**Kick-off: stand-on electric tow tractor**

A rental firm wants a stand-on electric tow tractor for order pickers in warehouses and covered yards. Its drivers change weekly, scrape the racking and report faults late, so the machine must take knocks and be quick to repair. We build 120 a year. Parts and labour may come to 6,500 dollars each. We are a metal fabrication shop, and no single tool may cost more than 8,000 dollars.

Work
- Tow 2,000 kg of trolleys (rolling drag 2% of weight) at 6 km/h, for 8 km on one charge. Peak pull 1,800 N.
- 24 V supply and 1.2 kW of traction power, to suit the firm's chargers and spares.
- The trolleys' drawbar eyes are up to 35 mm thick, take a 22 mm pin and lie 135 mm above the floor.
- Cross 10 mm sills, forwards and in reverse, without losing drive.
- 0 to 40 °C, wet floors, grit.

People
- One driver of 100 kg, on a floor no higher than 80 mm.
- With the tractor at rest, the driver also stands 200 to 350 mm up, on either side, to reach high racks.
- A handhold good for 400 N.
- It drives only with the driver aboard. With a full train it stops within 4 m once the driver steps off.
- A shelf for 40 kg, at least 1,000 by 160 mm.
- A flashing light that shows above loads 1,900 mm high.
- ISO 3691-1 applies.

Limits
- 2,000 mm long, 1,600 mm wide and 2,600 mm high, for aisles and doors.
- 500 kg, for the delivery vans' tail lifts.
- One mechanic with a hoist changes the batteries without stripping the tractor.
- A dead tractor can be pushed clear by hand.

**Design reasoning**

**What the train asks for**

The trolleys drag with 2,000 × 9.81 × 0.02 = 392 N. A tractor of about 385 kg with driver and shelf load adds 103 N. That makes 495 N, all shift. Starting and ramps take the 1,800 N peak. Over 8 km, 495 N is 1.1 kWh at the floor, or 1.6 kWh from the battery at 70% efficiency.

**Where wheels, people and batteries go**

| Question | Chosen | Rejected |
|---|---|---|
| Driven wheels | One driven, steered wheel under a front cabinet | Two driven rear wheels: a second motor and controller, or a differential, for the same 1.2 kW |
| Motor | Lying above the wheel | Upright on the turret: only 32 mm is free between drive plate and battery tray |
| Raised standing places | Beside the cabinet | Ahead of it: 300 mm more makes 2,015 mm, over the limit |
| Battery | Two 12 V, 105 Ah AGM blocks, 60 kg | 24 V traction cells of 250 Ah, about 200 kg: 385 − 60 + 200 = 525 kg, over the limit |
| Steering | By hand, through chains | Electric: a motor, drive and angle sensor more to pay for |
| Front supports | Sprung castors | Rigid castors: a 10 mm sill under them lifts the drive wheel 10 × 1,175 / 1,044 = 11 mm |

The steps lie 276 mm up and widen from about 240 to 360 mm toward the rear. The driver's deck is behind the cabinet, and the shelf crosses the rear.

**A drive unit 370 mm high**

A 230 mm polyurethane tyre and a 3,100 rpm motor are geared 21.5:1, for just over 6.2 km/h. Two spur stages of module 2 give it: 16:86 and 17:68. At the wheel:

- rated: 3.65 × 21.5 × 0.95 = 75 N m, or 648 N
- peak: 10.9 × 21.5 × 0.95 = 223 N m, or 1,936 N

A first pair of 17:85, on the same centres, would give only 1,800 N at the tyre. The tractor's own drag takes 103 N of that, so the pull at the hitch would be 6% short.

A flat on the motor case leaves 11 mm above the tyre, and the motor's top is 2 mm under the carrier. The peak puts 223 / 0.068 = 3,280 N on the final teeth, so the gears are case hardened and run in oil.

At a grip of 0.5, the tyre needs 3,870 N on it to pull 1,936 N. Two 32006 taper rollers carry the axle; the nearer takes 3,870 × 51.5 / 34 = 5.9 kN. A side pull of 1,936 N in a sharp turn can add 1,936 × 115 / 34 = 6.5 kN, and the pull and the gear's force about 5.4 kN at most. The rating is above 30 kN. At the slewing ring the pull has a lever of 396 mm, or 767 N m. On a 124 mm roller circle that is 2 × 767 / 0.124 = 12.4 kN, or about 16 kN with the pull and the tyre's load added, against a static rating of about 50 kN. The worst of the inner ring's ten M5 screws takes 4 × 767 / (10 × 0.097) = 3.2 kN.

A 12 N m spring-applied brake on the motor shaft gives 258 N m at the wheel.

**Steering by hand**

Chain stages of 15:22 and 15:76 give 7.4:1, so 90 degrees each way takes 3.7 turns from lock to lock. I allow 100 N m to turn the tyre at rest, an estimate. That is 13.5 N m at the handwheel, or about 160 N on its knob. The carrier stops against rubber-sleeved pins.

**Keeping the drive wheel down**

Each castor trails on an S355 arm under four springs. A droop screw sets it to just touch a level floor, so it takes no weight there. It rises 20 mm when trailing, and 15 mm in reverse, when the wheel swings nearer to the arm's pivot.

**Knowing that the driver is aboard**

A 390 by 421 mm treadle in the deck drops 8 mm at its front and brings steel to 2 mm from a proximity sensor. When the driver steps off, the controller brakes on the motor and sets the brake at standstill. The treadle's mat laps the deck to keep grit out, and the floor plate has four drains.

**Batteries out through the front**

The steering gear closes the cabinet's top, so the batteries ride in a front drawer. Its 344 mm of travel brings their rear faces nearly 7 mm ahead of the opening's upper edge, which is too tight for a load on a hoist. A sprung 16 mm bolt holds the drawer shut. The middle of its contact lies 7 mm below the tray; even at 10 mm, S355 would yield only at 355 × 402 / 10 = 14 kN.

**The handhold**

400 N at the arm's end bends the 22 × 3 mm tube where it leaves its socket: 400 × 319 / 753 = 169 MPa, or 203 MPa with the twist. S235 would leave little, so it is S355.

**Made without dear tools**

| Pieces | Material | Process | What it asks of the shape |
|---|---|---|---|
| Floor plate, bulkhead, steps, ribs | S235, 5 mm | laser cut, welded | flat pieces |
| Rails and rims | S235 tube, 22 × 2 | bent | one radius, 50 mm |
| Drive plate | S355, 10 mm | laser cut | ring and leg seats milled after welding |
| Castor arms | S355, 10 mm | laser cut, bent | one bend |
| Cabinet, hatch, tray | DC01, 2 and 3 mm | laser cut, folded | open flanges |
| Console | ABS | vacuum formed | draft of 3 degrees, 8 in the wells |
| Gear case and cover | cast iron | sand cast, milled | draft, cored snout |
| Gears, countershaft | 16MnCr5 | hobbed, case hardened | ground seats |
| Axle, motor shaft | 42CrMo4 | turned, ground | stepped diameters |
| Motor case; drive bell | S355; 6061-T6 | turned | bores concentric |
| Handwheel, pivot blocks, cleats | acetal | turned, sawn, laser cut | solid sections |
| Mats | NBR | laser cut | flat |

At 120 a year a moulding tool for the console would break the tool limit; a forming tool should not. Bought: motor core, brake, bearings, slewing ring, castors, wheels, guide rollers, chains, slides, batteries, controller, switchgear and beacon.

**Cables through a turning turret**

Three 16 mm² phase cables and two leads lie in a loose loop, then pass the slewing ring through the 62 mm bore of its seat. The 0.7 m between the cleats takes 90 degrees of twist each way.

**Assembly and repair**

Weld and paint first. Fit wheels, castors and deck to the chassis. Build motor, gearbox and turret, hang the turret in the tower, and lower the tower onto four legs. Electrics, drawer, cabinet and controls follow. Side panels hang on hooks, so the chains and electrics are quickly reached.

**Against the brief**

- Cost: not costed. Hand steering, AGM blocks, flat steel and the formed console serve it. Parts and labour are still to be added up against 6,500 dollars. Tool limit: not costed; the forming tool and casting patterns need quotes below 8,000 dollars each.
- Towing: met by calculation, 648 N against 495 N at 6.2 km/h. 24 V, 1.2 kW: met, with two 12 V blocks in series and a 1.2 kW motor.
- 8 km: 1.6 of a nominal 2.5 kWh, before starts. The blocks give less than that at towing current. They must yield 1,600 / 24 = 67 Ah in 1.3 hours, to be checked on the maker's discharge curve and then tested.
- Peak pull: not shown, and out of reach unless the tyre's grip is 0.58. The motor gives 1,936 N at the tyre, and the tractor's own drag takes 103 N of it, which leaves 1,833 N. That is only 33 N over, on an assumed drag and gear loss, so it is to be measured at the hitch. The grip is to be tested; the pull itself takes 1,800 × 135 / 1,175 = 207 N off the tyre. Some 3,300 N then stays on it on a level floor (estimate), so the grip must be (1,800 + 103) / 3,300 = 0.58. At 0.5 the pull would be some 250 N short; the drive wheel would then need some 500 N of ballast, or a tyre with more grip.
- Hitch: met; the jaw is 40 mm open for 35 mm eyes, at 135 mm, and its pin is 22 mm.
- Sills: the castors' travel is enough, at 15 mm or more; climbing a sill with a full train, above all from rest, is to be tested. At rest against a sharp edge the drive tyre bears at 24 degrees, and with the train's 392 N needs a grip of tan(24° + 7°) = 0.6; failing that, it must get a softer tread. With both castors 20 mm up, only some 1,700 N stays on the drive wheel (estimate), so full pull is not to be had there.
- Wet, grit, heat: to be tested, above all the controller's temperature.
- Floor: height met, 62 mm. Steps: height met, 276 mm. The strength of both under 100 kg is to be tested, and so is stability: a driver on a step's corner tips with about 530 N m, against an estimated 630 with the shelf loaded, but only 630 − 165 = 465 with it empty. The castor under that step stands at least 310 mm outside the tipping line, and its springs hold 500 N before they give. That adds 155 N m, so the driver's weight can lie (465 + 155 − 530) / 981 = 0.09 m further out; at the end of its rise the castor is a solid support. A tilt test is to confirm this.
- Handhold: the tube holds by calculation; its socket, screws and welds are to be tested.
- Driving only with the driver aboard: the treadle and controller see to it; to be tested.
- Stopping: 1,936 N on 2,425 kg gives 1.9 m if the tyre grips; to be tested.
- Shelf: area met, 1,168 by 185 mm; its 40 kg is to be tested.
- Light: met, its lens starts near 2,250 mm.
- ISO 3691-1: to be tested.
- Knocks and repair: not shown; the rails' and rollers' strength against racking is to be worked out, and common repairs timed.
- Size: met, 1,715 by 1,404 by 2,317 mm.
- Mass: 385 kg by estimate; to be weighed.
- Battery change: missed as yet. The batteries come out with nearly 7 mm to spare, which is too tight for a load on a hoist. Over-travel slides of the same length must bring them out some 25 mm further; longer ones would meet the steering column. How the slides' middle members guide, carry and stop the drawer over that last stretch is still to be worked out, and the model has slides without over-travel. The change with a hoist is then to be tested.
- Dead tractor: a key releases the brake through the rear panel with the steering on one lock. The push is to be tested.

Still open: steering is heavy at rest, and needs a higher chain ratio or a motor, to be chosen once the tyre's turning torque is measured. The treadle needs about 410 N at its heel end, so its pivot must move back or its springs be softer. The carrier's two round dowels, 56 mm apart, will not suit every case, so some need fitting by hand until one hole is made a slot, as in the cover.

design.py (build123d, millimetres) builds the pieces and their assembly, and ends with product, the parts list, where each made piece names the folder of its shop programs. Its other words: bodies: what moves as one, the first standing still; joins: how the copies of a body hold; joints: a tree, each at 0 in the pose drawn; stops: copies that meet at the end of a range; couples: gears, screws, belts and cables; rolls: how it runs on the floor; springs: their two ends; cables: drawn only; order: each copy with the way it comes from, and how far; show: about six seconds of the product at work; along: threaded on before the wire is fixed; bends: pressed aside as the other moves; carries: the load of its use; yearly: how many are made in a year; spec: the ratings, loads, sizes and flows of such a product; drives: what moves each axis; tools: tool points with their payload. Part 1 of 6:

FILE: design.py
"""Stand-on electric tow tractor, 24 V, wide chassis. y runs from the front rail to the rear, +x is the driver's left."""

from functools import cache
from math import acos, asin, atan, atan2, cos, degrees, dist, pi, radians, sin, tan

from build123d import *


SIDES = (1, -1)  # left, right
UP, DOWN, LEFT, RIGHT, BACK, FRONT = (0, 0, 1), (0, 0, -1), (1, 0, 0), (-1, 0, 0), (0, 1, 0), (0, -1, 0)

# ---- Standards: ISO threads and fasteners, DIN 6885 keys, ISO 15 bearings, ISO 606 06B chain
PITCH = {3: 0.5, 4: 0.7, 5: 0.8, 6: 1, 8: 1.25, 10: 1.5, 12: 1.75}
CORE = {3: 2.5, 4: 3.3, 5: 4.2, 6: 5, 8: 6.8, 10: 8.5, 12: 10.2}
CLEAR = {3: 3.4, 4: 4.5, 5: 5.5, 6: 6.6, 8: 9, 10: 11, 12: 13.5}
CAP_HEAD = {3: 5.5, 4: 7, 5: 8.5, 6: 10, 8: 13, 10: 16, 12: 18}
BUTTON_HEAD = {3: 5.7, 4: 7.6, 5: 9.5, 6: 10.5, 8: 14, 10: 17.5}
HEX_KEY = {3: 2.5, 4: 3, 5: 4, 6: 5, 8: 6, 10: 8, 12: 10}
HEXAGON = {5: (8, 3.5, 4.7, 6.3), 6: (10, 4, 5.2, 7), 8: (13, 5.3, 6.8, 9.2), 10: (16, 6.4, 8.4, 11.2), 12: (18, 7.5, 10.8, 14.4)}  # flats, head, nut, lock nut
SINK = 2.24  # countersunk head, in diameters
CLINCH = {4: (5.4, 7.9, 2), 6: (8.7, 11, 4)}  # hole, body, height
WASHER = {5: (5.3, 10, 1), 8: (8.4, 16, 1.6), 10: (10.5, 20, 2), 12: (13, 24, 2.5)}  # bore, outside, thickness
# Depths of blind threads
TERMINAL_THREAD, SMALL_THREAD, WASHER_THREAD, BRAKE_THREAD, COVER_THREAD, HOOP_THREAD = 8, 12, 13, 14, 14, 14
PILLAR_THREAD, CASE_THREAD, WHEEL_THREAD, REAR_THREAD, KNOB_THREAD, CLAMP_THREAD, AXLE_THREAD, LEG_THREAD = 14, 16, 17, 19, 20, 20, 23, 25
KEYS = {14: (5, 3, 2.3), 15: (5, 3, 2.3), 20: (6, 3.5, 2.8), 22: (6, 3.5, 2.8), 28: (8, 4, 3.3)}  # shaft: width, depth in shaft, depth in hub
BEARINGS = {6004: (20, 42, 12, 27), 6005: (25, 47, 12, 32), 6201: (12, 32, 10, 18.4), 6203: (17, 40, 12, 24.4), 6204: (20, 47, 14, 28.6)}  # bore, outside, width, inner ring
LINK, LINK_ROLLER, LINK_HEIGHT, LINK_INSIDE, LINK_OUTSIDE = 9.525, 6.35, 8.2, 5.8, 12
SLIP = 0.03  # off a shaft or spigot that slides into its bore
TIGHT, PRESS, SHRINK = 0.012, 0.04, 0.09  # on the diameter: a ball bearing (m5, N7), a pressed hub or cup, a shrunk stator

# ---- Chassis
PLATE = 5
BASE_Z = 30
FLOOR_Z = BASE_Z + PLATE
TUBE, TUBE_WALL, TUBE_R = 22, 2, 50
LOW_RAIL_Z, HIGH_RAIL_Z = FLOOR_Z + TUBE / 2, 270
NOSE_X, SIDE_X, FLARE = 532, 655, 14
STEP_Y, TAIL_Y = 528, 1615
STEP_X, STEP_Z = 286, 268  # inner edge and underside of a step
MAT = 3
POST_W, POST_T, POST_PITCH, FLANK_POSTS_Y = 60, 6, 288, (108, 410)
POST_H = HIGH_RAIL_Z - LOW_RAIL_Z - TUBE
POST_HOLE, POST_HOLE_BACK, POST_HOLE_Z = 10, 8, 95  # in the last post of each flank
BULKHEAD_X = 598
LEG_D, LEG_X, LEGS_Y = 25, 240, (112, 410)
CHEEK_TOP, CHEEK_ARCH = 360, 170
TURRET_HOLE, CASTOR_HOLE = 320, 244
STRINGER = (40, 20, 2)
STRINGERS_X, BEARER_X = (240, 622), 465
JOIST_L, JOISTS_Y = 320, (555, 1060, 1180)  # under the deck, ahead of and behind the treadle
LEAD_X, LEAD_UP, LEAD_HOLE = -170, 11, 14  # the presence lead passes the bulkhead here

# ---- Deck and presence treadle
DECK_Y0, DECK_Y1, DECK_X, DECK_T = STEP_Y + PLATE / 2, 1205, 642, 3
DECK_Z = FLOOR_Z + STRINGER[1]
DECK_SCREWS_Y = (560, 1030, 1185)
STRIP_X, STRIP_Y0, STRIP_T, STRIP_DROP, STRIP_R = 585, 590, 2, 28, 4
STRIP_L = DECK_Y1 - STRIP_Y0 - 1
STRIP_SCREW_X, STRIP_SCREWS_Y = 594, (37, 307, 577)
LOZENGE, LOZENGE_PITCH, LOZENGE_ROWS = (20, 2, 1.5), 30, (27, 55)  # length, width, height; rows from the inner edge
TREADLE_X, TREADLE_Y0, TREADLE_Y1, TREADLE_GAP, TREADLE_LAP = 195, 593, 1014, 3, 15
TREADLE_Z = DECK_Z + DECK_T - PLATE
TREADLE_PIVOT, TREADLE_ROD, PIVOT_BORE = (1100, 46), 10, 10.3  # y and z: under the deck, well behind the driver's heels
TREADLE_ARM, TREADLE_NOSE = (10, 14, 5.5), 16  # thickness, depth at the rod and at the nose
PIVOT_BLOCK, PIVOT_SCREWS = (50, 20, 20), 32
REST_BAR, REST_Y, TREADLE_SPRING_X, SPRING_POCKET = (300, 40, 10), 615, 120, 25
TREADLE_SPRING = dict(wire=1.6, outer=24, active_coils=2.5, free_length=36, fitted_length=TREADLE_Z - FLOOR_Z)  # 120 N in the middle, 410 at the heel
TREADLE_DROP = degrees(atan((TREADLE_Z - FLOOR_Z - REST_BAR[2]) / (TREADLE_PIVOT[0] - REST_Y + REST_BAR[1] / 2)))
PRESENCE, PRESENCE_Y, PRESENCE_BACK, PRESENCE_SCREWS, PRESENCE_SEAT, PRESENCE_SHIM = (30, 42, 8), 675, 10, 20, 3.5, 1
DRAIN_D, DRAINS, DRAINS_Y = 12, (240, 260), 830  # under the treadle

# ---- Rear frame, shelf and hitch
WALL_X, WALL_Y1, WALL_TOP, WALL_R, WALL_CORNER = 628, 1585, 122, 6, 15
REAR_Y, REAR_D, REAR_W, REAR_HUB, REAR_GAP = 1465, 200, 46, 56, 70  # the wheel plates are welded against a gauge of that gap
REAR_X = WALL_X - PLATE - REAR_GAP / 2
RIM_X, RIM_Y0, RIM_Y1 = 450, 1168, 1390
RIM_Z = WALL_TOP + TUBE / 2
SHELF_X, SHELF_Y0, SHELF_Y1 = 595, 1128, 1335
SHELF_POST, SHELF_POST_Y, SHELF_PROP, SHELF_PROP_Y = 25, 1222, 18, 1300
SHELF_POST_H = STEP_Z - RIM_Z - TUBE / 2
KICK_X, KICK_Z, KICK_T, KICK_RIB_PITCH = 434, 100, 2, 213
KICK_RIB, KICK_SCREWS_X, KICK_SCREW_Z = (110, 4, 3), (-320, -107, 107, 320), 111
BEAM = (80, 60, 4)
HITCH_W, HITCH_T, HITCH_Z, HITCH_GAP, HITCH_Y, HITCH_PIN = 120, 10, 135, 40, 1650, 22
HITCH_HEAD, HITCH_SEAT, HITCH_CONE, HITCH_COLLAR = 44, 28, 14, 16
LOCK_POST, LOCK_UP, CATCH_PIN, CATCH_GAP = (20, 30, 34), 21, 8, 2
STRAP, STRAP_X, STRAP_Z, STRAP_R, STRAP_TRAIL = (25, 3), 160, 75, 20, 60  # so much of it lies on the floor

# ---- Guide rollers and castors
ROLLER_D, ROLLER_W, ROLLER_Z, SIDE_ROLLER = 80, 34, 77, (662, 482)
BRACKET_W, BRACKET_BACK, BRACKET_GAP = 50, 47, 52
BRACKET_Z = FLOOR_Z + TUBE
FENDER_D, FENDER_W, FENDER_Z, FENDER_AT, FENDER_PIN = 50, 30, 75, (657, 1252), 12
CASTOR_AT, CASTOR_D, CASTOR_W, CASTOR_TRAIL, CASTOR_H = (440, 376), 160, 46, 45, 200
CASTOR_PLATE, CASTOR_HOLES = (110, 135, 5), (80, 105)  # EN 12532 plate
# Each castor trails on a sprung arm under its step, and can rise 20
ARM_PIVOT, ARM_T, ARM_KNEE, ARM_R, ARM_TAIL = (70, 246), 10, 295, 16, 480  # y and z of the pivot
ARM_ROOT, ARM_WAIST, ARM_SHOULDER = 106, 100, 215  # width at the eye; how far down the slope it starts and ends to step outward
ARM_TOP = CASTOR_H + ARM_T
RIBS_X, RIB_H, RIB_LUG, RIB_GUSSET = (315, 440), 25, 18, 30
ARM_X, ARM_PIN_L = sum(RIBS_X) / 2, RIBS_X[1] - RIBS_X[0] - PLATE  # the ribs are welded against a gauge of the pin's length
ARM_BUSH, ARM_BUSH_FLANGE = (20, 23, 16.5), (30, 1.5)
EYE_D, EYE_L = 32, ARM_PIN_L - 2 * ARM_BUSH_FLANGE[1] - 0.5
PILLAR_D, PILLAR_L = 18, 27
DROOP_AT, DROOP_SLOT, DROOP_BOSS = (410, 462), 16, (20, 24)
CASTOR_SPRING = dict(wire=2.8, outer=25, active_coils=9, free_length=81, fitted_length=STEP_Z - ARM_TOP)  # four give the wheel 500 N, and 900 when it is up

# ---- Cabinet
SKIN, SKIN_R = 2, 2
CAB_X, CAB_Y0, CAB_Y1, CAB_Z0, CAB_Z1 = 280, 55, 510, 135, 1011
LEAN, CAB_R, SEAM, FLANGE = 4, 35, 60, 28
SHELL_FLANGE, SHELL_SCREWS, SHELL_SCREW_X = (300, 785), (345, 520, 745), 264  # up the leaning front
HATCH_W, HATCH_S0, HATCH_S1, HATCH_GAP, HATCH_FOOT = 462, 249, 562, 3, 7
HAND_HOLE, HAND_HOLE_X, HAND_HOLE_S, LATCH_S, LATCH_D = (98, 38), 166, 507, 513, 19
LOUVRE_S, LOUVRE_PITCH, LOUVRE_ROWS, LOUVRE_W = 214, 21, 5, 10
LOUVRE_MID, LOUVRE_SIDE, LOUVRE_WEB, LOUVRE_SPREAD = 80, 102, 15, 10
LOCK_BACK, LOCK_S = 88, 839  # side panel fastener, behind and up the leaning front
REAR_PANEL_X, REAR_PANEL_Z, REAR_VENTS_Z, CHARGE_AT, RELEASE_SLOT = 275, 285, 820, (-195, 930), (20, 10)
HOOK, HOOK_TOOTH, HOOK_SPAN, HOOK_SLOT = (32, 20), (8, 7), 100, (18, 16)  # each side panel hangs on two hooks

# ---- Tower
DRIVE_PLATE_Z, DRIVE_PLATE_T, DRIVE_PLATE_Y0 = 408, 10, 92
TOWER_Z0, TOWER_Z1 = DRIVE_PLATE_Z + DRIVE_PLATE_T, CAB_Z1 - PLATE
TOWER_X, TOWER_Y1, TOWER_PLATE_X = CAB_X - SKIN, CAB_Y1 - 2 * SKIN, 276
ANGLE, ANGLE_T = 40, 5
PANEL_SCREWS, FLANGE_SCREWS = (246, 250), (263, 200)  # x, and height each way from the upright's middle
LEDGE, LEDGE_Y0, LEDGE_Z = (30, 330, 6), 166, 700
STEM_HOLE, RISER_AT, AIR_SLOT, AIR_SLOT_AT = 70, (LEAD_X, 478), (240, 32), (-70, 122)
FACED, FACED_SEAT, LEG_SEAT = 1, 170, 28  # milled under the drive plate after welding
CLEAT_Y, TURRET_CLEAT, CLEAT_H, CLEAT_T, CLEAT_SCREWS = 435, 94, 14, 12, 56  # on the drive plate, and so far behind the steering axis
LOOP_X, LOOP_Y = -140, (375, 180)  # the turret's cables lie loose on the drive plate, round these lines
POWER, LEAD, THIN_LEAD, WIRE = 9, 5, 4, 3  # cables: 16 mm2, two sheathed control cables, 1.5 mm2
PHASES_X, BRAKE_X, SENSOR_X = (-4, 5.5, 15), -12, -17.5  # side by side in the turret's cleat
SOCKET_AT, SOCKET_D, SOCKET_Z0, SOCKET_L, SOCKET_FLOOR, SOCKET_SCREWS = (245, 155), 34, 955, 90, 6, (14, 27, 40)
SOCKET_BORE, SOCKET_DRAIN = TUBE + 0.2, 18

# ---- Battery drawer
BATTERY, BATTERY_Y, PAD, PAD_L = (169, 307, 211), 278, 3, 200  # BCI group 27; each steel pocket is 175 by 313, and takes the largest case of that group
DIVIDER, DIVIDER_SPAN, PLUG_WELD, CLAMP, STOP_BAR_W = (12, 20, 200), 150, 8, (60, 200, 5), 20
BATTERY_X = DIVIDER[0] / 2 + PAD + BATTERY[0] / 2
TRAY_T, TRAY_Y0, TRAY_Z, TRAY_SIDE, TRAY_BACK, TRAY_WING = 3, 105, 450, 80, (130, 170), (200, 165)
TRAY_X, TRAY_Y1 = (at + size / 2 + PAD + POST_T + TRAY_T for at, size in zip((BATTERY_X, BATTERY_Y), BATTERY))
BATTERY_Z = TRAY_Z + TRAY_T
SLIDE, SLIDE_Y0, SLIDE_Z, SLIDE_SCREWS = (19, 350, 53), 85, 485, (30, 115, 205, 295)
OVERTRAVEL, TRACK_BACK = 4, 6  # so far behind its shut place the drawer meets its stop screws, and a slide its own end
TRACK_Y0, DRAWER_TRAVEL = SLIDE_Y0 + TRACK_BACK, SLIDE[1] - TRACK_BACK
DRAWER_RAIL_H, SLIDE_SHIM, THICK_SHIM, THIN_SHIM = 102, (290, 40), 2, 1
RAIL_OFF = SLIDE[0] + THICK_SHIM  # from the tray's side to its rail
BOLT_AT, BOLT_D, BOLT_Z, BOLT_GRIP_Z, BOLT_GRIP, BOLT_R, BOLT_LIFT, BOLT_EDGE = (110, 104), 16, 437, 651, 90, 32, 12, 2
BOLT_HOLE, BOLT_BLOCK, BOLT_GUIDE_Z, BOLT_GUIDE_BACK, BOLT_COLLAR = BOLT_D + 0.5, (40, 30, 20), 523, 15, (26, 12, 20)  # collar: diameter, height, its sleeve
BOLT_SEAT_Z = BATTERY_Z + BOLT_BLOCK[2]
BOLT_SPRING = dict(wire=1.5, outer=24, active_coils=5, free_length=48, fitted_length=BOLT_GUIDE_Z - BOLT_SEAT_Z - BOLT_COLLAR[1])
STRIKER, STRIKER_RAMP, STRIKER_Y, TONGUE_W = (60, 12, 29), 10, BOLT_AT[1] - BOLT_D / 2 - 1, 90
BUFFER, BUFFER_STUD, BUFFER_Z, BUFFER_SET = (30, 15), 23, 472, 3  # each buffer can be screwed so far in or out
LUG, LUG_X, LUG_HOLES, DRAWER_STOP_L = (70, 10, 70), 105, 34, 40
LUG_Y = TRAY_Y1 + BUFFER[1] + BUFFER_SET
PLUG, PLUG_NOSE, PLUG_AT, PLUG_SCREWS, PLUG_PINS = (70, 15, 40), (46, 14, 24), (-70, 585), 52, 22
PLUG_GAP, PLUG_ENGAGED = 8, 16  # with the drawer shut: air between the housings, and pin in contact

# ---- Console and controls
CONSOLE_WALL, CONSOLE_PROUD, CONSOLE_DRAFT, CONSOLE_EDGE, CONSOLE_REAR_R = 2.8, 2, 3, 10, 16  # the wall is what 4 mm sheet thins to
CONSOLE_LOW, CONSOLE_RAMP, CONSOLE_GAP = 1057, (-35, 95), 0.5
CONSOLE_HIGH = ((100, 1073), (200, 1079), (300, 1086), (410, 1085), (530, 1080))  # y and height of the left half
RECESS_Z, RECESS_DRAFT, RECESS_R, RECESS_EDGE = 1040, 8, 20, 5
WELL_X, GAUGE_Y, HORN_BUTTON_Y, KEY_Y, STOP_Y = -62, 312, 364, 402, 450  # the switches lie between the driver's hands
CONTROL_HOLE, GAUGE_HOLE, STOP_HOLE, STOP_SCREWS = 22, 52, 14, 48
RECESSES = ((-188, 330, 112, 222), (-64, 194, 76, 84), (92, 214, 124, 66), (WELL_X, 377, 80, 210))  # lever well, two trays and switch well: x, y, width, length
CONSOLE_SCREWS = ((-160, 420), (-160, 245), (-64, 194), (92, 214))
WHEEL_AT, WHEEL_D, WHEEL_Z, WHEEL_H, WHEEL_RIM, WHEEL_WEB = (116, 372), 200, 1092, 16, 24, 7
WHEEL_LAND, WHEEL_TOP_D = 3, 189  # the rim slopes inward above a narrow land
KNOB_R, KNOB_D, KNOB_H, KNOB_NECK = 85, 42, 50, 26
HUB_D, HUB_SCREW_R = 46, 17
LEVER_AT, LEVER_PIVOT_Z, LEVER_KNOB_Z, LEVER_SWING, LEVER_SCREWS, JOYSTICK_DEPTH = (-168, 338), 1028, 1092, 30, 46, 45
HOOP_D, HOOP_X, HOOP_Y, HOOP_KNEE, HOOP_SLOPE, HOOP_R = 18, -214, (245, 412), 1051, 25, (22, 45)
HANDLE_Z, HANDLE_ARM, HANDLE_WALL = 1364, 245, 3
MAST_KNEE, MAST_TOP, MAST_RAKE, MAST_R = 1095, 2182, 3, 200
BEACON_PLATE, BEACON_PLATE_T, BEACON_D, BEACON_BASE, BEACON_H, BEACON_STUDS, BEACON_STUD_L = 104, 4, 90, 62, 130, 45, 22
BEACON_LEAD, MAST_HOLE, MAST_HOLE_DOWN = 22, 10, 40  # the lead leaves the mast's side so far under the plate, and enters the beacon beside it

# ---- Steering
TURRET_Y, STEER = 290, 90
SMALL_TEETH, COLUMN_TEETH, TURRET_TEETH, UPPER_LINKS, LOWER_LINKS = 15, 22, 76, 44, 104
SPROCKET_T, SPROCKET_L, SPROCKET_HUB = 5, 20, 34
STEER_SHAFT, FLANGE_UNIT, FLANGE_BOLTS, FLANGE_FOOT, FLANGE_L = 20, 55, 71, 9, 23  # KFL004
SLEW, SLEW_INNER_PCD, SLEW_OUTER_PCD, SLEW_SCREWS = (80, 165, 22), 97, 148, 10  # RU124X
SLEW_GAP, SLEW_SHOULDERS, SLEW_RECESS, SLEW_SPIGOT, STEM_BORE = 1, (114, 134), 2, 6, 62
SLEW_Z = DRIVE_PLATE_Z - SLEW_GAP - SLEW[2]
CARRIER_T, CARRIER_R, CARRIER_HOLE, TONGUE = 15, 106, 116, (150, 50)
CARRIER_TOP = SLEW_Z + SLEW_RECESS
CARRIER_Z, CARRIER_SINK = CARRIER_TOP - CARRIER_T, SLEW_RECESS + SLEW_GAP
RING_BORE, RING_SCREW_R, RING_SCREWS, RING_LIFT = SLEW[1] + 0.4, 96, 6, 8  # the slewing ring centres the sprocket
LOWER_CHAIN_Z = CARRIER_TOP + RING_LIFT + SPROCKET_T / 2
UPPER_CHAIN_Z = TOWER_Z1 - FLANGE_L - SPROCKET_T / 2  # under the top plate, open behind the left panel
CLIP, CLIP_GROOVE, CLIP_END = (19, 24.2, 1.2), 1.3, 6  # DIN 471 20: groove, outside, thickness
STOP_PIN, STOP_SLEEVE, STOP_REACH = 20, 32, 130
SHOE_D, SHOE_L, SHOE_POST, SHOE_HEAD, LOWER_TAKE_UP, UPPER_TAKE_UP = 30, 34, 18, 2, 40, 28

# ---- Drive unit. Stations run along the axle from the middle of the tyre.
TYRE_D, TYRE_W, TYRE_SEAT, WHEEL_BOLTS, WHEEL_PCD, WHEEL_SPIGOT = 230, 75, 182, 5, 80, 50
MODULE, BACKLASH, MOTOR_TEETH, FIRST_TEETH, PINION_TEETH, FINAL_TEETH = 2, 0.12, 16, 86, 17, 68
COUNTER_UP = MODULE * (PINION_TEETH + FINAL_TEETH) / 2
MOTOR_UP = COUNTER_UP + MODULE * (MOTOR_TEETH + FIRST_TEETH) / 2
AXLE_Z = TYRE_D / 2
WEB_AT, HUB_FLANGE_AT, AXLE_SEAL_AT = (-30, -18), (-18, -6), 0
TAPER, TAPER_CUP, TAPERS_AT = (30, 55, 17), 13, (9, 43)  # 32006 X
FINAL_AT, FINAL_BORE, FINAL_PINION_AT = (60, 63, 88, 93), 28, (62, 90)  # hub, teeth from and to, hub
FIRST_AT, FIRST_BORE, MOTOR_PINION_AT, MOTOR_PINION_BORE = (92, 102, 118, 123), 22, (101, 119), 14
COUNTER_BEARINGS_AT = (49, 126)
SNOUT_AT, SNOUT_D, CASE_AT, CASE_FLOOR, CASE_BOSSES, CASE_WALL, CASE_DRAFT = -2, 80, (44, 124), 54, (58, 60.5), 12, 1.5
CASE_ROOMS, CASE_TOP, CASE_ROOF, CASE_SHOULDER = (75, 92), CARRIER_Z - AXLE_Z, 24, 45
CASE_SCREWS = [(x, y) for x in (66, 106) for y in (-28, 28)]
CASE_DOWELS, DOWEL_DEPTH = [(86, y) for y in (-28, 28)], 9
COVER_T, COVER_BOSS, CAST_STOCK, SHOULDER = 9, 21, 2.5, 6
EAR_X, EAR_D, EAR_T = 112, 22, 9  # for the dowels, and for clamping on the mill
DOWEL_SLOT = (7, 6 + SLIP)  # length and width: the cover's second dowel only keeps it from turning
END_CAP, END_CAP_WALL = (30, 4), 1.5  # closes the hole through which an anvil backs the countershaft's bearing
DRAIN_UP, LEVEL_UP, BREATHER_UP, PLUG_THREAD = -68, 15, 215, 10  # at that level both large gears dip in the oil
MOTOR_D, STATOR_D, AIR_GAP_D, ROTOR_BORE, STACK_AT, WINDING, STATOR_STOP = 136, 110, 64, 25, (-89, 1), 20, 107
MOTOR_CASE_AT, BELL_T, BELL_SPIGOT, BELL_PLAY, PILOT, PILOT_L = (-114, 26), 18, 4, 0.1, 60, 9
BELL_SCREW_R, BELL_FLANGE, MOTOR_SCREWS = 61, 176, ((78.5, -17), (66, 35))  # the motor's screws go into the case's wall, clear of the oil
MOTOR_BEARINGS_AT, MOTOR_SEAL_AT, MOTOR_NECK = (-128, 78), 92, 30
NOSE_D, NOSE_END, NOSE_RELIEF, NOSE_BORE = 58, 99, 50, 35  # the drive bell reaches into the gear case, up to the first gear
MOTOR_FLAT, TYRE_FLAT_AT = 61, -45  # one flat clears the tyre by 11, another seats the terminal box
TERMINALS_AT, TERMINAL_PITCH, TERMINAL_BOX, TERMINAL_SCREWS, WINDOW = -97, 18, (24, 62, 32), (52, 23), (40, 16)
BRAKE_D, BRAKE_L, BRAKE_PCD, BRAKE_GAP, BRAKE_SHAFT, BRAKE_HUB = 105, 43, 90, 0.3, 15, (-153, -133)
BRAKE_AT = MOTOR_CASE_AT[0] - BELL_T
RELEASE_L, RELEASE_OFF = 40, 3  # two release screws; in service their heads stand so far off the magnet
SPEED_WHEEL, SPEED_TEETH, SPEED_AT, SPEED_SCREWS = (50, 2), 24, -180, (38, 11)
GEAR_RATIO = FIRST_TEETH * FINAL_TEETH / (MOTOR_TEETH * PINION_TEETH)
MOTOR_RATED, MOTOR_PEAK, MOTOR_RPM, GEAR_YIELD = 3.65, 10.9, 3100, 0.95
PEAK_PULL, DRIVER_KG, SHELF_KG = 1800, 100, 40

# ---- Electrics. Places on the plate are x and y of the vehicle.
EPLATE, EPLATE_Y, EPLATE_SCREWS = (540, 225, 8), 317, (258, 170)
EPLATE_Z = LEDGE_Z + LEDGE[2]
CONTROLLER, CONTROLLER_AT, CONTROLLER_SCREWS = (180, 140, 60), (45, 345), (162, 122)
CONTACTOR_AT, CONTACTOR_SCREWS = (-100, 300), 66
FUSE_AT, CHARGE_FUSE_AT, FUSE_SCREWS = (-150, 407), (-150, 368), 96
HORN_AT, HORN_SCREWS = (195, 260), 76
BOARD, BOARD_AT, BOARD_SCREWS, BOARD_LIFT = (80, 130, 1.6), (-190, 280), (70, 120), 12
BOARD_PLUGS = {"beacon": (-28, -48), "horn": (-28, -32), "console": (-28, -8), "charger": (-28, 16), "presence": (-28, 42),
               "controller": (28, -35), "contactor": (28, -8), "supply": (28, 9), "brake": (28, 28), "lever": (28, 47), "stop": (8, -24)}


# ================================================================ Worked-out places
def flank_x(y):
    """The rails' centre line where they flare."""
    return NOSE_X + y * tan(radians(FLARE))


def front_y(z):
    """The cabinet's leaning front."""
    return CAB_Y0 + (z - CAB_Z0) * tan(radians(LEAN))


def polar(r, angle, centre=(0, 0)):
    return centre[0] + r * cos(radians(angle)), centre[1] + r * sin(radians(angle))


def ring(r, count, start=0):
    return [polar(r, start + 360 * k / count) for k in range(count)]


def corners(width, length, centre=(0, 0)):
    return [(centre[0] + i * width / 2, centre[1] + j * length / 2) for i in SIDES for j in SIDES]


def pair(span, centre=(0, 0), angle=0):
    return [polar(s * span / 2, angle, centre) for s in SIDES]


def pitch_r(teeth):
    return LINK / 2 / sin(pi / teeth)


def chain_span(big, small, links):
    """Centre distance at which a chain of so many links is taut, and the slant of its runs."""
    span = links * LINK / 2
    for _ in range(40):
        slant = asin((pitch_r(big) - pitch_r(small)) / span)
        span = (links - (big + small) / 2 - (big - small) * slant / pi) * LINK / 2 / cos(slant)
    return span, degrees(slant)


def bearing_to(a, b):
    return degrees(atan2(b[1] - a[1], b[0] - a[0]))


def shoe_at(centre, heading, teeth, span, slant, along):
    """Where a tensioning shoe touches the right-hand run of a new chain, and the outward way of its slot."""
    out = heading - 90 + slant
    return polar(along * span * cos(radians(slant)), out + 90, polar(pitch_r(teeth) + LINK_HEIGHT / 2 + SHOE_D / 2, out, centre)), out


TURRET_AT = (0, TURRET_Y)
LOWER_SPAN, LOWER_SLANT = chain_span(TURRET_TEETH, SMALL_TEETH, LOWER_LINKS)
UPPER_SPAN, UPPER_SLANT = chain_span(COLUMN_TEETH, SMALL_TEETH, UPPER_LINKS)
WHEEL_OFF = dist(TURRET_AT, WHEEL_AT)
LOWER_HEADING = bearing_to(TURRET_AT, WHEEL_AT) + degrees(acos((WHEEL_OFF**2 + LOWER_SPAN**2 - UPPER_SPAN**2) / (2 * WHEEL_OFF * LOWER_SPAN)))
COLUMN_AT = polar(LOWER_SPAN, LOWER_HEADING, TURRET_AT)
UPPER_HEADING = bearing_to(COLUMN_AT, WHEEL_AT)
# Each sprocket has a gap on its own x axis; a phase is how far the rollers stand past the line of centres, in links.
LOWER_PHASE = (180 - LOWER_HEADING) * TURRET_TEETH / 360 % 1
COLUMN_TURN = LOWER_HEADING + (LOWER_PHASE + 5) * 360 / SMALL_TEETH
UPPER_PHASE = (COLUMN_TURN - UPPER_HEADING - 180) * COLUMN_TEETH / 360 % 1
WHEEL_TURN = UPPER_HEADING + (UPPER_PHASE + 4) * 360 / SMALL_TEETH
LOWER_SHOE, LOWER_SLOT = shoe_at(TURRET_AT, LOWER_HEADING, TURRET_TEETH, LOWER_SPAN, LOWER_SLANT, 0.6)
UPPER_SHOE, UPPER_SLOT = shoe_at(COLUMN_AT, UPPER_HEADING, COLUMN_TEETH, UPPER_SPAN, UPPER_SLANT, 0.5)
LOWER_HUB_Z, UPPER_HUB_Z = (z + SPROCKET_T / 2 - SPROCKET_L for z in (LOWER_CHAIN_Z, UPPER_CHAIN_Z))  # the sprockets stand on clips here
COLUMN_Z0, COLUMN_Z1 = LOWER_HUB_Z - CLIP_END, TOWER_Z1
WHEEL_SHAFT_Z0, HUB_Z = UPPER_HUB_Z - CLIP_END, CAB_Z1 + FLANGE_L
STOPS_AT = [(-TONGUE[1] - STOP_SLEEVE / 2, s * STOP_REACH) for s in SIDES]

KINK_Y = (SIDE_X - NOSE_X) / tan(radians(FLARE))
LOW_RAIL = [(0, 0), (NOSE_X, 0), (SIDE_X, KINK_Y), (SIDE_X, TAIL_Y), (0, TAIL_Y)]
HIGH_RAIL = [(0, 0), (NOSE_X, 0), (flank_x(STEP_Y), STEP_Y), (0, STEP_Y)]
SHELF_RIM = [(0, 0), (SHELF_X, 0), (SHELF_X, SHELF_Y1 - SHELF_Y0), (0, SHELF_Y1 - SHELF_Y0)]
LOWER_RIM = [(RIM_X, RIM_Y1 - RIM_Y0), (RIM_X, 0), (-RIM_X, 0), (-RIM_X, RIM_Y1 - RIM_Y0)]
HANDLE = [(0, 0, 0), (0, 0, HANDLE_Z - SOCKET_Z0 - SOCKET_FLOOR), (HANDLE_ARM, 0, HANDLE_Z - SOCKET_Z0 - SOCKET_FLOOR)]
MAST = [(0, 0, 0), (0, 0, MAST_KNEE - SOCKET_Z0 - SOCKET_FLOOR), (0, (MAST_TOP - MAST_KNEE) * tan(radians(MAST_RAKE)), MAST_TOP - SOCKET_Z0 - SOCKET_FLOOR)]
HOOP_SPAN = HOOP_Y[1] - HOOP_Y[0]
HOOP = [(0, 0, 0), (0, 0, HOOP_KNEE - CAB_Z1), (0, HOOP_SPAN, HOOP_KNEE - CAB_Z1 + HOOP_SPAN * tan(radians(HOOP_SLOPE))), (0, HOOP_SPAN, 0)]
CORNER_OUT = -(90 + FLARE) / 2
CORNER_ROLLER = polar(TUBE_R, CORNER_OUT, (NOSE_X - TUBE_R * tan(radians(90 - FLARE) / 2), TUBE_R))
LEANING = Pos(0, CAB_Y0, CAB_Z0) * Rot(-LEAN, 0, 0)  # the front shell's frame: z runs up its face, y into the cabinet
LOCK_AT = (LEANING * Pos(0, LOCK_BACK, LOCK_S)).position
TOWER_MID = (TOWER_Z0 + TOWER_Z1) / 2
PLUG_BRACKET_Y = TRAY_Y1 + 2 * PLUG[1] + PLUG_NOSE[1] + PLUG_GAP
BOLT = [(0, 0, 0), (0, 0, BOLT_GRIP_Z - BOLT_Z), (BOLT_GRIP, 0, BOLT_GRIP_Z - BOLT_Z)]
ARM_SLOPE = bearing_to(ARM_PIVOT, (ARM_KNEE, CASTOR_H + ARM_T / 2))
BUMP_AT = (CASTOR_AT[1] + CASTOR_HOLES[1] / 2 + 0.45 * CAP_HEAD[10], ARM_TOP + 10)  # the castor's rear screw heads meet their pillars
ARM_SWING = degrees(asin((STEP_Z - PILLAR_L - ARM_PIVOT[1]) / dist(ARM_PIVOT, BUMP_AT))) - bearing_to(ARM_PIVOT, BUMP_AT)


# ================================================================ Sketch and feature helpers
def outline(points):
    """A polygon; a third number rounds that corner."""
    with BuildSketch() as sketch:
        Polygon(*[p[:2] for p in points], align=None)
        for x, y, *r in points:
            if r and r[0]:
                fillet(sketch.vertices().sort_by_distance((x, y, 0))[0], r[0])
    return sketch.sketch


def both_sides(half):
    """The left half of an outline, and its mirror image."""
    return [*half, *[(-x, *rest) for x, *rest in reversed(half)]]


def folded(line, t, radii):
    """Section of a sheet of thickness t along its middle line, with an inside radius for each bend."""
    ways = [(Vector(*b) - Vector(*a)).normalized() for a, b in zip(line, line[1:])]
    faces = []
    for side in SIDES:
        face = []
        for k, point in enumerate(line):
            a, b = ways[max(k - 1, 0)], ways[min(k, len(ways) - 1)]
            out = Vector(-a.Y - b.Y, a.X + b.X) / (1 + a.dot(b)) * (side * t / 2)
            r = radii[k - 1] + t * (a.cross(b).Z * side < 0) if 0 < k < len(ways) else 0
            face.append((point[0] + out.X, point[1] + out.Y, r))
        faces.append(face)
    return outline(faces[0] + faces[1][::-1])


def profile(points):
    """Half section of a round piece from (diameter, z) or (diameter, z, radius)."""
    return Plane.XZ * outline([(d / 2, *rest) for d, *rest in points])


def stepped(start, outside, inside=(), edge=0.5):
    """Half section from (diameter, end) steps along z, with every outer corner chamfered."""
    def stair(steps):
        return [(d / 2, z) for (d, end), begin in zip(steps, [start, *[s[1] for s in steps]]) for z in (begin, end)]

    loop = [Vector(*p) for p in stair(outside) + stair(inside or [(0, outside[-1][1])])[::-1]]
    points = []
    for a, b, c in zip([loop[-1], *loop], loop, [*loop[1:], loop[0]]):
        size = min(edge, (b - a).length / 2.5, (c - b).length / 2.5)
        if b.X > 0 and (b - a).cross(c - b).Z > 0 and size >= 0.2:
            points += [b + (a - b).normalized() * size, b + (c - b).normalized() * size]
        else:
            points.append(b)
    return Plane.XZ * outline([(p.X, p.Y) for p in points])


def facing(x, y, z, way):
    """A place whose z axis points that way."""
    return Location(Plane((x, y, z), z_dir=way))


def holes(d, places, depth=1500):
    with Locations(*places):
        Hole(d / 2, depth)


def countersunk(m, places):
    with Locations(*places):
        CounterSinkHole(CLEAR[m] / 2, SINK * m / 2, counter_sink_angle=90)


def drilled_depth(m, depth):
    return depth + 3 * PITCH[m]


@cache
def tapped_room(m, depth):
    """A blind tapped hole below z = 0: thread, spare core and the drill's point."""
    end = drilled_depth(m, depth)
    with BuildPart() as room:
        revolve(profile([(0, 0), (m, 0), (m, -depth), (CORE[m], -depth), (CORE[m], -end), (0, -end - CORE[m] / 2 * tan(radians(20)))]), Axis.Z)
    return room.part


def tapped(m, depth, places):
    room = tapped_room(m, depth)
    with Locations(*places):
        add(room, mode=Mode.SUBTRACT)


def seat(d, z0, z1, ends=SIDES):
    """A bore on the z axis, with a lead-in at its top (1) and bottom (-1) end."""
    low, high = ([(d + 1, z), (d, z - s * 0.5)][::-s] if s in ends else [(d, z)] for s, z in ((-1, z0), (1, z1)))
    return Solid.revolve(profile([(0, z0), *low, *high, (0, z1)]).face(), 360, Axis.Z)


def seats(d, z0, z1, at, end):
    room = seat(d, z0, z1, [end])
    with Locations(at):
        add(room, mode=Mode.SUBTRACT)


def key_seat(shaft, z, length, turn=0):
    """A keyway milled into the +x side of a shaft, or so many degrees on."""
    width, depth, _ = KEYS[shaft]
    with BuildSketch(Plane.YZ.rotated((0, 0, turn)).offset(shaft / 2 - depth)) as slot:
        with Locations((0, z)):
            SlotOverall(length, width, rotation=90)
    extrude(slot.sketch, amount=depth + 1, mode=Mode.SUBTRACT)


def keyway(bore, turn=0):
    """A keyway broached through the +x side of a hub, or so many degrees on."""
    width, _, depth = KEYS[bore]
    Box(bore / 2 + depth, width, 1000, (0, 0, turn), align=(Align.MIN, Align.CENTER, Align.CENTER), mode=Mode.SUBTRACT)


def block(x, y, z, mode=Mode.ADD):
    """A box between two values of x, of y and of z."""
    with Locations((min(x), min(y), min(z))):
        Box(abs(x[1] - x[0]), abs(y[1] - y[0]), abs(z[1] - z[0]), align=Align.MIN, mode=mode)


def studs(d, height, places):
    with Locations(*places):
        Cylinder(d / 2, height, align=(Align.CENTER, Align.CENTER, Align.MIN))


def gear_outline(teeth):
    """Involute spur teeth, 20 degrees, one of them centred on +x."""
    r = MODULE * teeth / 2
    base, root, tip = r * cos(radians(20)), r - 1.25 * MODULE, r + MODULE

    def half(at):
        roll = acos(min(base / at, 1))
        return degrees((pi * MODULE / 2 - BACKLASH) / (2 * r) + tan(radians(20)) - radians(20) - tan(roll) + roll)

    foot = max(base, root)
    flank = [foot + (tip - foot) * k / 4 for k in range(5)]
    edges = []
    for k in range(teeth):
        a, b = 360 * k / teeth, 360 * (k + 1) / teeth
        for s in SIDES:
            edges.append(Edge.make_spline([Vector(*polar(at, a + s * half(at))) for at in flank]))
            if foot > root:
                edges.append(Edge.make_line(polar(root, a + s * half(foot)), polar(foot, a + s * half(foot))))
        edges.append(Edge.make_three_point_arc(polar(tip, a - half(tip)), polar(tip, a), polar(tip, a + half(tip))))
        edges.append(Edge.make_three_point_arc(polar(root, a + half(foot)), polar(root, (a + b) / 2), polar(root, b - half(foot))))
    return Face(Wire(edges))


def sprocket_outline(teeth):
    """Teeth for 06B chain, with a gap centred on +x."""
    seat, flare, flank = LINK_ROLLER / 2 + 0.1, 18, 4.4
    edges, tips = [], []
    for k in range(teeth):
        a = 360 * k / teeth
        centre = polar(pitch_r(teeth), a)
        feet = [polar(seat, a - s * (90 + flare), centre) for s in SIDES]
        edges.append(Edge.make_three_point_arc(feet[0], polar(-seat, a, centre), feet[1]))
        for s, foot in zip(SIDES, feet):
            tips.append(polar(flank, a - s * flare, foot))
            edges.append(Edge.make_line(foot, tips[-1]))
    edges += [Edge.make_line(a, b) for a, b in zip(tips[1::2], [*tips[2::2], tips[0]])]
    return Face(Wire(edges))


# ================================================================ Stock shapes
@cache
def flat_bar(width, thickness, length):
    """Sawn flat bar, standing on z = 0."""
    with BuildPart() as part:
        Box(width, thickness, length, align=(Align.CENTER, Align.CENTER, Align.MIN))
    return part.part


@cache
def box_tube(width, height, wall, length):
    with BuildPart() as part:
        with BuildSketch():
            RectangleRounded(width, height, 1.5 * wall)
            RectangleRounded(width - 2 * wall, height - 2 * wall, wall / 2, mode=Mode.SUBTRACT)
        extrude(amount=length)
    return part.part


@cache
def sleeve(bore, outside, length, edge=0.3):
    with BuildPart() as part:
        revolve(stepped(0, [(outside, length)], [(bore, length)], edge), Axis.Z)
    return part.part


def bent(points, radius, d=TUBE, wall=TUBE_WALL):
    with BuildPart() as part:
        with BuildLine() as path:
            FilletPolyline(*points, radius=radius)
        with BuildSketch(Plane(points[0], z_dir=Vector(*points[1]) - Vector(*points[0]))):
            Circle(d / 2)
            if wall:
                Circle(d / 2 - wall, mode=Mode.SUBTRACT)
        sweep(path=path.wire())
    return part.part


def coil(outer, wire, fitted_length, **_):
    with BuildPart() as part:
        with BuildSketch():
            Circle(outer / 2)
            Circle(outer / 2 - wire, mode=Mode.SUBTRACT)
        extrude(amount=fitted_length)
    return part.part


# ================================================================ Chassis
PIVOT_X = TREADLE_X + 1 + PIVOT_BLOCK[2] / 2
PIVOT_HOLES = [p for s in SIDES for p in pair(PIVOT_SCREWS, (s * PIVOT_X, TREADLE_PIVOT[0]), 90)]
PRESENCE_HOLES = pair(PRESENCE_SCREWS, (0, PRESENCE_Y))
DECK_HOLES = [(s * BEARER_X, y) for s in SIDES for y in DECK_SCREWS_Y]
STRIP_HOLES = [(s * STRIP_SCREW_X, STRIP_Y0 + y) for s in SIDES for y in STRIP_SCREWS_Y]
WALL_BACK = DECK_Y1 + PLATE
LEG_L, CROSSMEMBER_L, TREADLE_ROD_L = DRIVE_PLATE_Z + FACED - FLOOR_Z, RIM_X - PLATE / 2 - BEAM[0] / 2, 2 * PIVOT_X + PIVOT_BLOCK[2] - 2


@cache
def make_base_plate():
    with BuildPart() as part:
        extrude(outline(both_sides([(*p, TUBE_R) for p in LOW_RAIL[1:-1]])), amount=PLATE)
        holes(TURRET_HOLE, [TURRET_AT])
        holes(CASTOR_HOLE, [(s * CASTOR_AT[0], CASTOR_AT[1]) for s in SIDES])
        with BuildSketch():
            with Locations(*[(s * REAR_X, REAR_Y) for s in SIDES]):
                RectangleRounded(REAR_W + 10, REAR_D - 26, 8)
            with Locations((STRAP_X, WALL_BACK + 4)):  # antistatic strap
                SlotOverall(40, 10)
            with Locations(*[(s * 245, REAR_Y - 60) for s in SIDES]):  # lightening
                RectangleRounded(300, 220, 30)
        extrude(amount=PLATE, mode=Mode.SUBTRACT)
        holes(5, PIVOT_HOLES)
        holes(4, PRESENCE_HOLES)
        holes(DRAIN_D, corners(*DRAINS, (0, DRAINS_Y)))
    return part.part


@cache
def make_lower_rail():
    return bent(LOW_RAIL, TUBE_R)


@cache
def make_upper_rail():
    return bent(HIGH_RAIL, TUBE_R)


@cache
def make_shelf_rim():
    return bent(SHELF_RIM, TUBE_R)


def make_lower_rim():
    return bent(LOWER_RIM, TUBE_R)


def make_post():
    return flat_bar(POST_W, POST_T, POST_H)


POST_HOLE_UP = POST_HOLE_Z - LOW_RAIL_Z - TUBE / 2


@cache
def make_last_post():
    post = make_post()
    with BuildPart() as part:
        add(post)
        holes(POST_HOLE, [facing(POST_HOLE_BACK, 0, POST_HOLE_UP, BACK)])
    return part.part


def make_bulkhead():
    with BuildPart() as part:
        with BuildSketch():
            Rectangle(2 * BULKHEAD_X, HIGH_RAIL_Z - TUBE / 2 - FLOOR_Z, align=(Align.CENTER, Align.MIN))
        extrude(amount=PLATE)
        holes(LEAD_HOLE, [(LEAD_X, LEAD_UP)])
    return part.part


@cache
def make_leg():
    with BuildPart() as part:
        studs(LEG_D, LEG_L, [(0, 0)])
        tapped(12, LEG_THREAD, [(0, 0, LEG_L)])
    return part.part


@cache
def make_cheek():
    """Ties a pair of legs to the base plate and the bulkhead."""
    front, rear, back = LEGS_Y[0] - 10, LEGS_Y[1] + 10, STEP_Y - PLATE / 2
    top, arch, knee = CHEEK_TOP - FLOOR_Z, CHEEK_ARCH - FLOOR_Z, HIGH_RAIL_Z - TUBE - FLOOR_Z
    with BuildPart() as part:
        extrude(outline([(front, arch), (rear - 20, arch, 60), (rear - 20, 0), (back, 0), (back, knee), (back - 40, knee, 20), (rear, top, 10), (front, top)]), amount=PLATE)
    return part.part


def step_outline():
    inset = TUBE / 2
    edge = [(flank_x(y) - inset / cos(radians(FLARE)), y, TUBE_R - inset) for y in (inset, STEP_Y - inset)]
    return outline([(STEP_X, inset), *edge, (STEP_X, STEP_Y - inset)])


@cache
def make_step_plate():
    with BuildPart() as part:
        extrude(step_outline(), amount=PLATE)
        holes(CLEAR[8], corners(*CASTOR_HOLES, CASTOR_AT))
    return part.part


@cache
def make_step_rib():
    """Two stiffen each step from the front rail to the bulkhead, and carry the castor arm's pin."""
    (y, z), front, back, low = ARM_PIVOT, TUBE / 2, STEP_Y - PLATE / 2, STEP_Z - RIB_H
    lug = [(front, z - RIB_LUG, 8), (y + 20, z - RIB_LUG, 20), (y + 50, low, 30)]
    with BuildPart() as part:
        extrude(outline([(front, STEP_Z), *lug, (back - RIB_GUSSET, low, 10), (back, low - RIB_GUSSET), (back, STEP_Z - 13), (back - 12, STEP_Z)]), amount=PLATE)
        holes(CLEAR[10], [ARM_PIVOT])
    return part.part


@cache
def make_step_mat():
    with BuildPart() as part:
        extrude(step_outline(), amount=MAT)
        holes(BUTTON_HEAD[8] + 2, corners(*CASTOR_HOLES, CASTOR_AT))
    return part.part


def make_stringer():
    return box_tube(*STRINGER, DECK_Y1 - DECK_Y0)


def make_joist():
    return box_tube(*STRINGER, JOIST_L)


@cache
def make_bearer():
    """Solid, to take the deck screws."""
    with BuildPart() as part:
        block((-STRINGER[0] / 2, STRINGER[0] / 2), (0, DECK_Y1 - DECK_Y0), (0, STRINGER[1]))
        holes(8, [(0, y - DECK_Y0) for y in DECK_SCREWS_Y])
    return part.part


def make_rest_bar():
    """Stop and spring pockets under the treadle."""
    with BuildPart() as part:
        Box(*REST_BAR, align=(Align.CENTER, Align.CENTER, Align.MIN))
        holes(SPRING_POCKET, pair(2 * TREADLE_SPRING_X))
    return part.part

def make_rear_wall():
    x, length, z = WALL_X - PLATE / 2, WALL_Y1 - DECK_Y1, REAR_D / 2 - FLOOR_Z
    with BuildPart() as part:
        extrude(folded([(-x, length), (-x, PLATE / 2), (x, PLATE / 2), (x, length)], PLATE, [WALL_R] * 2), amount=WALL_TOP - FLOOR_Z)
        fillet(part.edges().filter_by(Axis.X).group_by(Axis.Y)[-1].group_by(Axis.Z)[-1], WALL_CORNER)
        holes(CLEAR[10], [facing(0, REAR_Y - DECK_Y1, z, LEFT)])
        holes(5, [facing(x, 0, KICK_SCREW_Z - FLOOR_Z, FRONT) for x in KICK_SCREWS_X] + [facing(STRAP_X, 0, STRAP_Z - FLOOR_Z, FRONT)], 2 * PLATE)
    return part.part


@cache
def make_wheel_plate():
    length, height = WALL_Y1 - WALL_BACK, WALL_TOP - FLOOR_Z
    with BuildPart() as part:
        extrude(outline([(0, 0), (length, 0), (length, height, WALL_CORNER), (0, height)]), amount=PLATE)
        holes(CLEAR[10], [(REAR_Y - WALL_BACK, REAR_D / 2 - FLOOR_Z)])
    return part.part


def make_shelf_post():
    return box_tube(SHELF_POST, SHELF_POST, TUBE_WALL, SHELF_POST_H)


@cache
def make_shelf_prop():
    with BuildPart() as part:
        Cylinder(SHELF_PROP / 2, SHELF_POST_H, align=(Align.CENTER, Align.CENTER, Align.MIN))
    return part.part


def shelf_sheet(thickness):
    with BuildPart() as part:
        with BuildSketch():
            RectangleRounded(2 * SHELF_X - TUBE, SHELF_Y1 - SHELF_Y0 - TUBE, TUBE_R - TUBE / 2)
        extrude(amount=thickness)
    return part.part


def make_shelf_plate():
    return shelf_sheet(PLATE)


def make_shelf_mat():
    return shelf_sheet(MAT)


def make_hitch_beam():
    return box_tube(*BEAM, WALL_Y1 - WALL_BACK)


def make_crossmember():
    return box_tube(*STRINGER, CROSSMEMBER_L)


def make_hitch_plate():
    height = HITCH_Z + HITCH_GAP / 2 + 2 * HITCH_T - FLOOR_Z
    with BuildPart() as part:
        extrude(outline(both_sides([(HITCH_W / 2, 0), (HITCH_W / 2, height, 8)])), amount=HITCH_T)
    return part.part


@cache
def make_hitch_jaw():
    with BuildPart() as part:
        extrude(outline(both_sides([(HITCH_W / 2 - 8, WALL_Y1 + HITCH_T - HITCH_Y), (HITCH_W / 2 - 8, 36, 20)])), amount=HITCH_T)
        holes(HITCH_PIN + 0.5, [(0, 0)])
    return part.part


def make_hitch_pin():
    """Its cone pushes the plunger aside as it goes in; the plunger springs back over the collar, and keeps it from jumping out."""
    d, length, top = HITCH_PIN, HITCH_GAP + 2 * HITCH_T + 15, HITCH_COLLAR + 20
    head = [(HITCH_SEAT, 0), (HITCH_HEAD, HITCH_CONE), (HITCH_HEAD, HITCH_COLLAR, 0.5), (d + 2, HITCH_COLLAR, 2), (d + 2, top, 3)]
    with BuildPart() as part:
        revolve(profile([(0, -length), (d - 8, -length), (d, 10 - length), (d, 0), *head, (0, top)]), Axis.Z)
    return part.part


def make_lock_post():
    with BuildPart() as part:
        Box(*LOCK_POST, align=(Align.CENTER, Align.CENTER, Align.MIN))
        holes(12, [facing(0, 0, LOCK_UP, LEFT)])
    return part.part


def make_catch_body():
    """Screwed into the post below z = 0."""
    with BuildPart() as part:
        with BuildSketch():
            RegularPolygon(7, 6, major_radius=False)
        extrude(amount=8)
        studs(12, LOCK_POST[0], [(0, 0, -LOCK_POST[0])])
        holes(CATCH_PIN + 0.1, [(0, 0)])
    return part.part


def make_catch_pin():
    with BuildPart() as part:
        revolve(stepped(-LOCK_POST[0] - CATCH_PIN, [(CATCH_PIN, 8), (16, 18), (25, 28)], edge=1), Axis.Z)
    return part.part


# ================================================================ Deck
def treadle_outline(grow):
    return outline(both_sides([(TREADLE_X + grow, y, 5 + grow) for y in (TREADLE_Y0 - grow, TREADLE_Y1 + grow)]))


def make_deck_plate():
    with BuildPart() as part:
        extrude(outline(both_sides([(DECK_X, DECK_Y0 + 6, 5), (DECK_X, DECK_Y1 - 6, 5)])), amount=DECK_T)
        extrude(treadle_outline(TREADLE_GAP), amount=DECK_T, mode=Mode.SUBTRACT)
        holes(CLEAR[8], DECK_HOLES)
        holes(CLINCH[4][0], STRIP_HOLES)
    return part.part


def make_deck_mat():
    with BuildPart() as part:
        extrude(outline(both_sides([(STRIP_X - 1, DECK_Y0 + 6), (STRIP_X - 1, DECK_Y1 - 6)])), amount=MAT)
        extrude(treadle_outline(TREADLE_GAP + TREADLE_LAP + 1), amount=MAT, mode=Mode.SUBTRACT)
        holes(BUTTON_HEAD[8] + 2, DECK_HOLES)
    return part.part


def make_treadle():
    with BuildPart() as part:
        extrude(treadle_outline(0), amount=PLATE)
    return part.part


@cache
def make_treadle_arm():
    """Runs from the rod to a nose that the springs lift against the deck. Its underside rises toward the nose, and stays 4 above the base plate when trodden."""
    (thickness, deep, shallow), nose, end = TREADLE_ARM, TREADLE_Y0 - TREADLE_GAP - 2, TREADLE_PIVOT[0] - TREADLE_ROD / 2
    tip = nose - TREADLE_NOSE
    with BuildPart() as part:
        extrude(outline([(tip, TREADLE_Z - shallow), (end, TREADLE_Z - deep), (end, TREADLE_Z), (nose, TREADLE_Z), (nose, DECK_Z), (tip, DECK_Z)]), amount=thickness)
    return part.part


def make_treadle_mat():
    """Glued in the middle only. Its loose rim lies on the deck, and keeps grit out of the gap."""
    with BuildPart() as part:
        extrude(treadle_outline(TREADLE_GAP + TREADLE_LAP), amount=MAT)
    return part.part


def make_treadle_rod():
    with BuildPart() as part:
        Cylinder(TREADLE_ROD / 2, TREADLE_ROD_L)
    return part.part


@cache
def make_pivot_block():
    length, height, thickness = PIVOT_BLOCK
    with BuildPart() as part:
        block((-length / 2, length / 2), (0, height), (-thickness / 2, thickness / 2))
        holes(PIVOT_BORE, [(0, TREADLE_PIVOT[1] - FLOOR_Z)])
        countersunk(5, [facing(s * PIVOT_SCREWS / 2, height, 0, BACK) for s in SIDES])
    return part.part


@cache
def make_treadle_spring():
    return coil(**TREADLE_SPRING)


@cache
def boss_shape(length, width, height):
    """What an emboss adds to one face of a sheet, and takes from the other."""
    with BuildPart() as part:
        with BuildSketch():
            SlotOverall(length + 2 * height, width + 2 * height)
        with BuildSketch(Plane.XY.offset(height)):
            SlotOverall(length, width)
        loft(ruled=True)
    return part.part


def emboss(size, t, places):
    shape = boss_shape(*size)
    for z, mode in ((t, Mode.ADD), (0, Mode.SUBTRACT)):
        with Locations(*[Pos(x, y, z) * Rot(0, 0, angle) for x, y, angle in places]):
            add(shape, mode=mode)


LOZENGES = [(x, (k - 9.5) * LOZENGE_PITCH, 45 * (-1) ** (k + row)) for row, x in enumerate(LOZENGE_ROWS) for k in range(20)]


@cache
def make_tread_strip():
    edge = SIDE_X + TUBE / 2 + 1 + STRIP_T / 2 - STRIP_X
    with BuildPart() as part:
        extrude(Plane.XZ * folded([(0, STRIP_T / 2), (edge, STRIP_T / 2), (edge, STRIP_T - STRIP_DROP)], STRIP_T, [STRIP_R]), amount=STRIP_L / 2, both=True)
        emboss(LOZENGE, STRIP_T, LOZENGES)
        holes(CLEAR[4], [(STRIP_SCREW_X - STRIP_X, y - STRIP_L / 2) for y in STRIP_SCREWS_Y])
    return part.part


KICK_H = HIGH_RAIL_Z - TUBE / 2 - 2 - KICK_Z
KICK_RIBS = [(k * KICK_RIB_PITCH, (WALL_TOP - KICK_Z + KICK_H) / 2, 90) for k in (-1, 0, 1)]
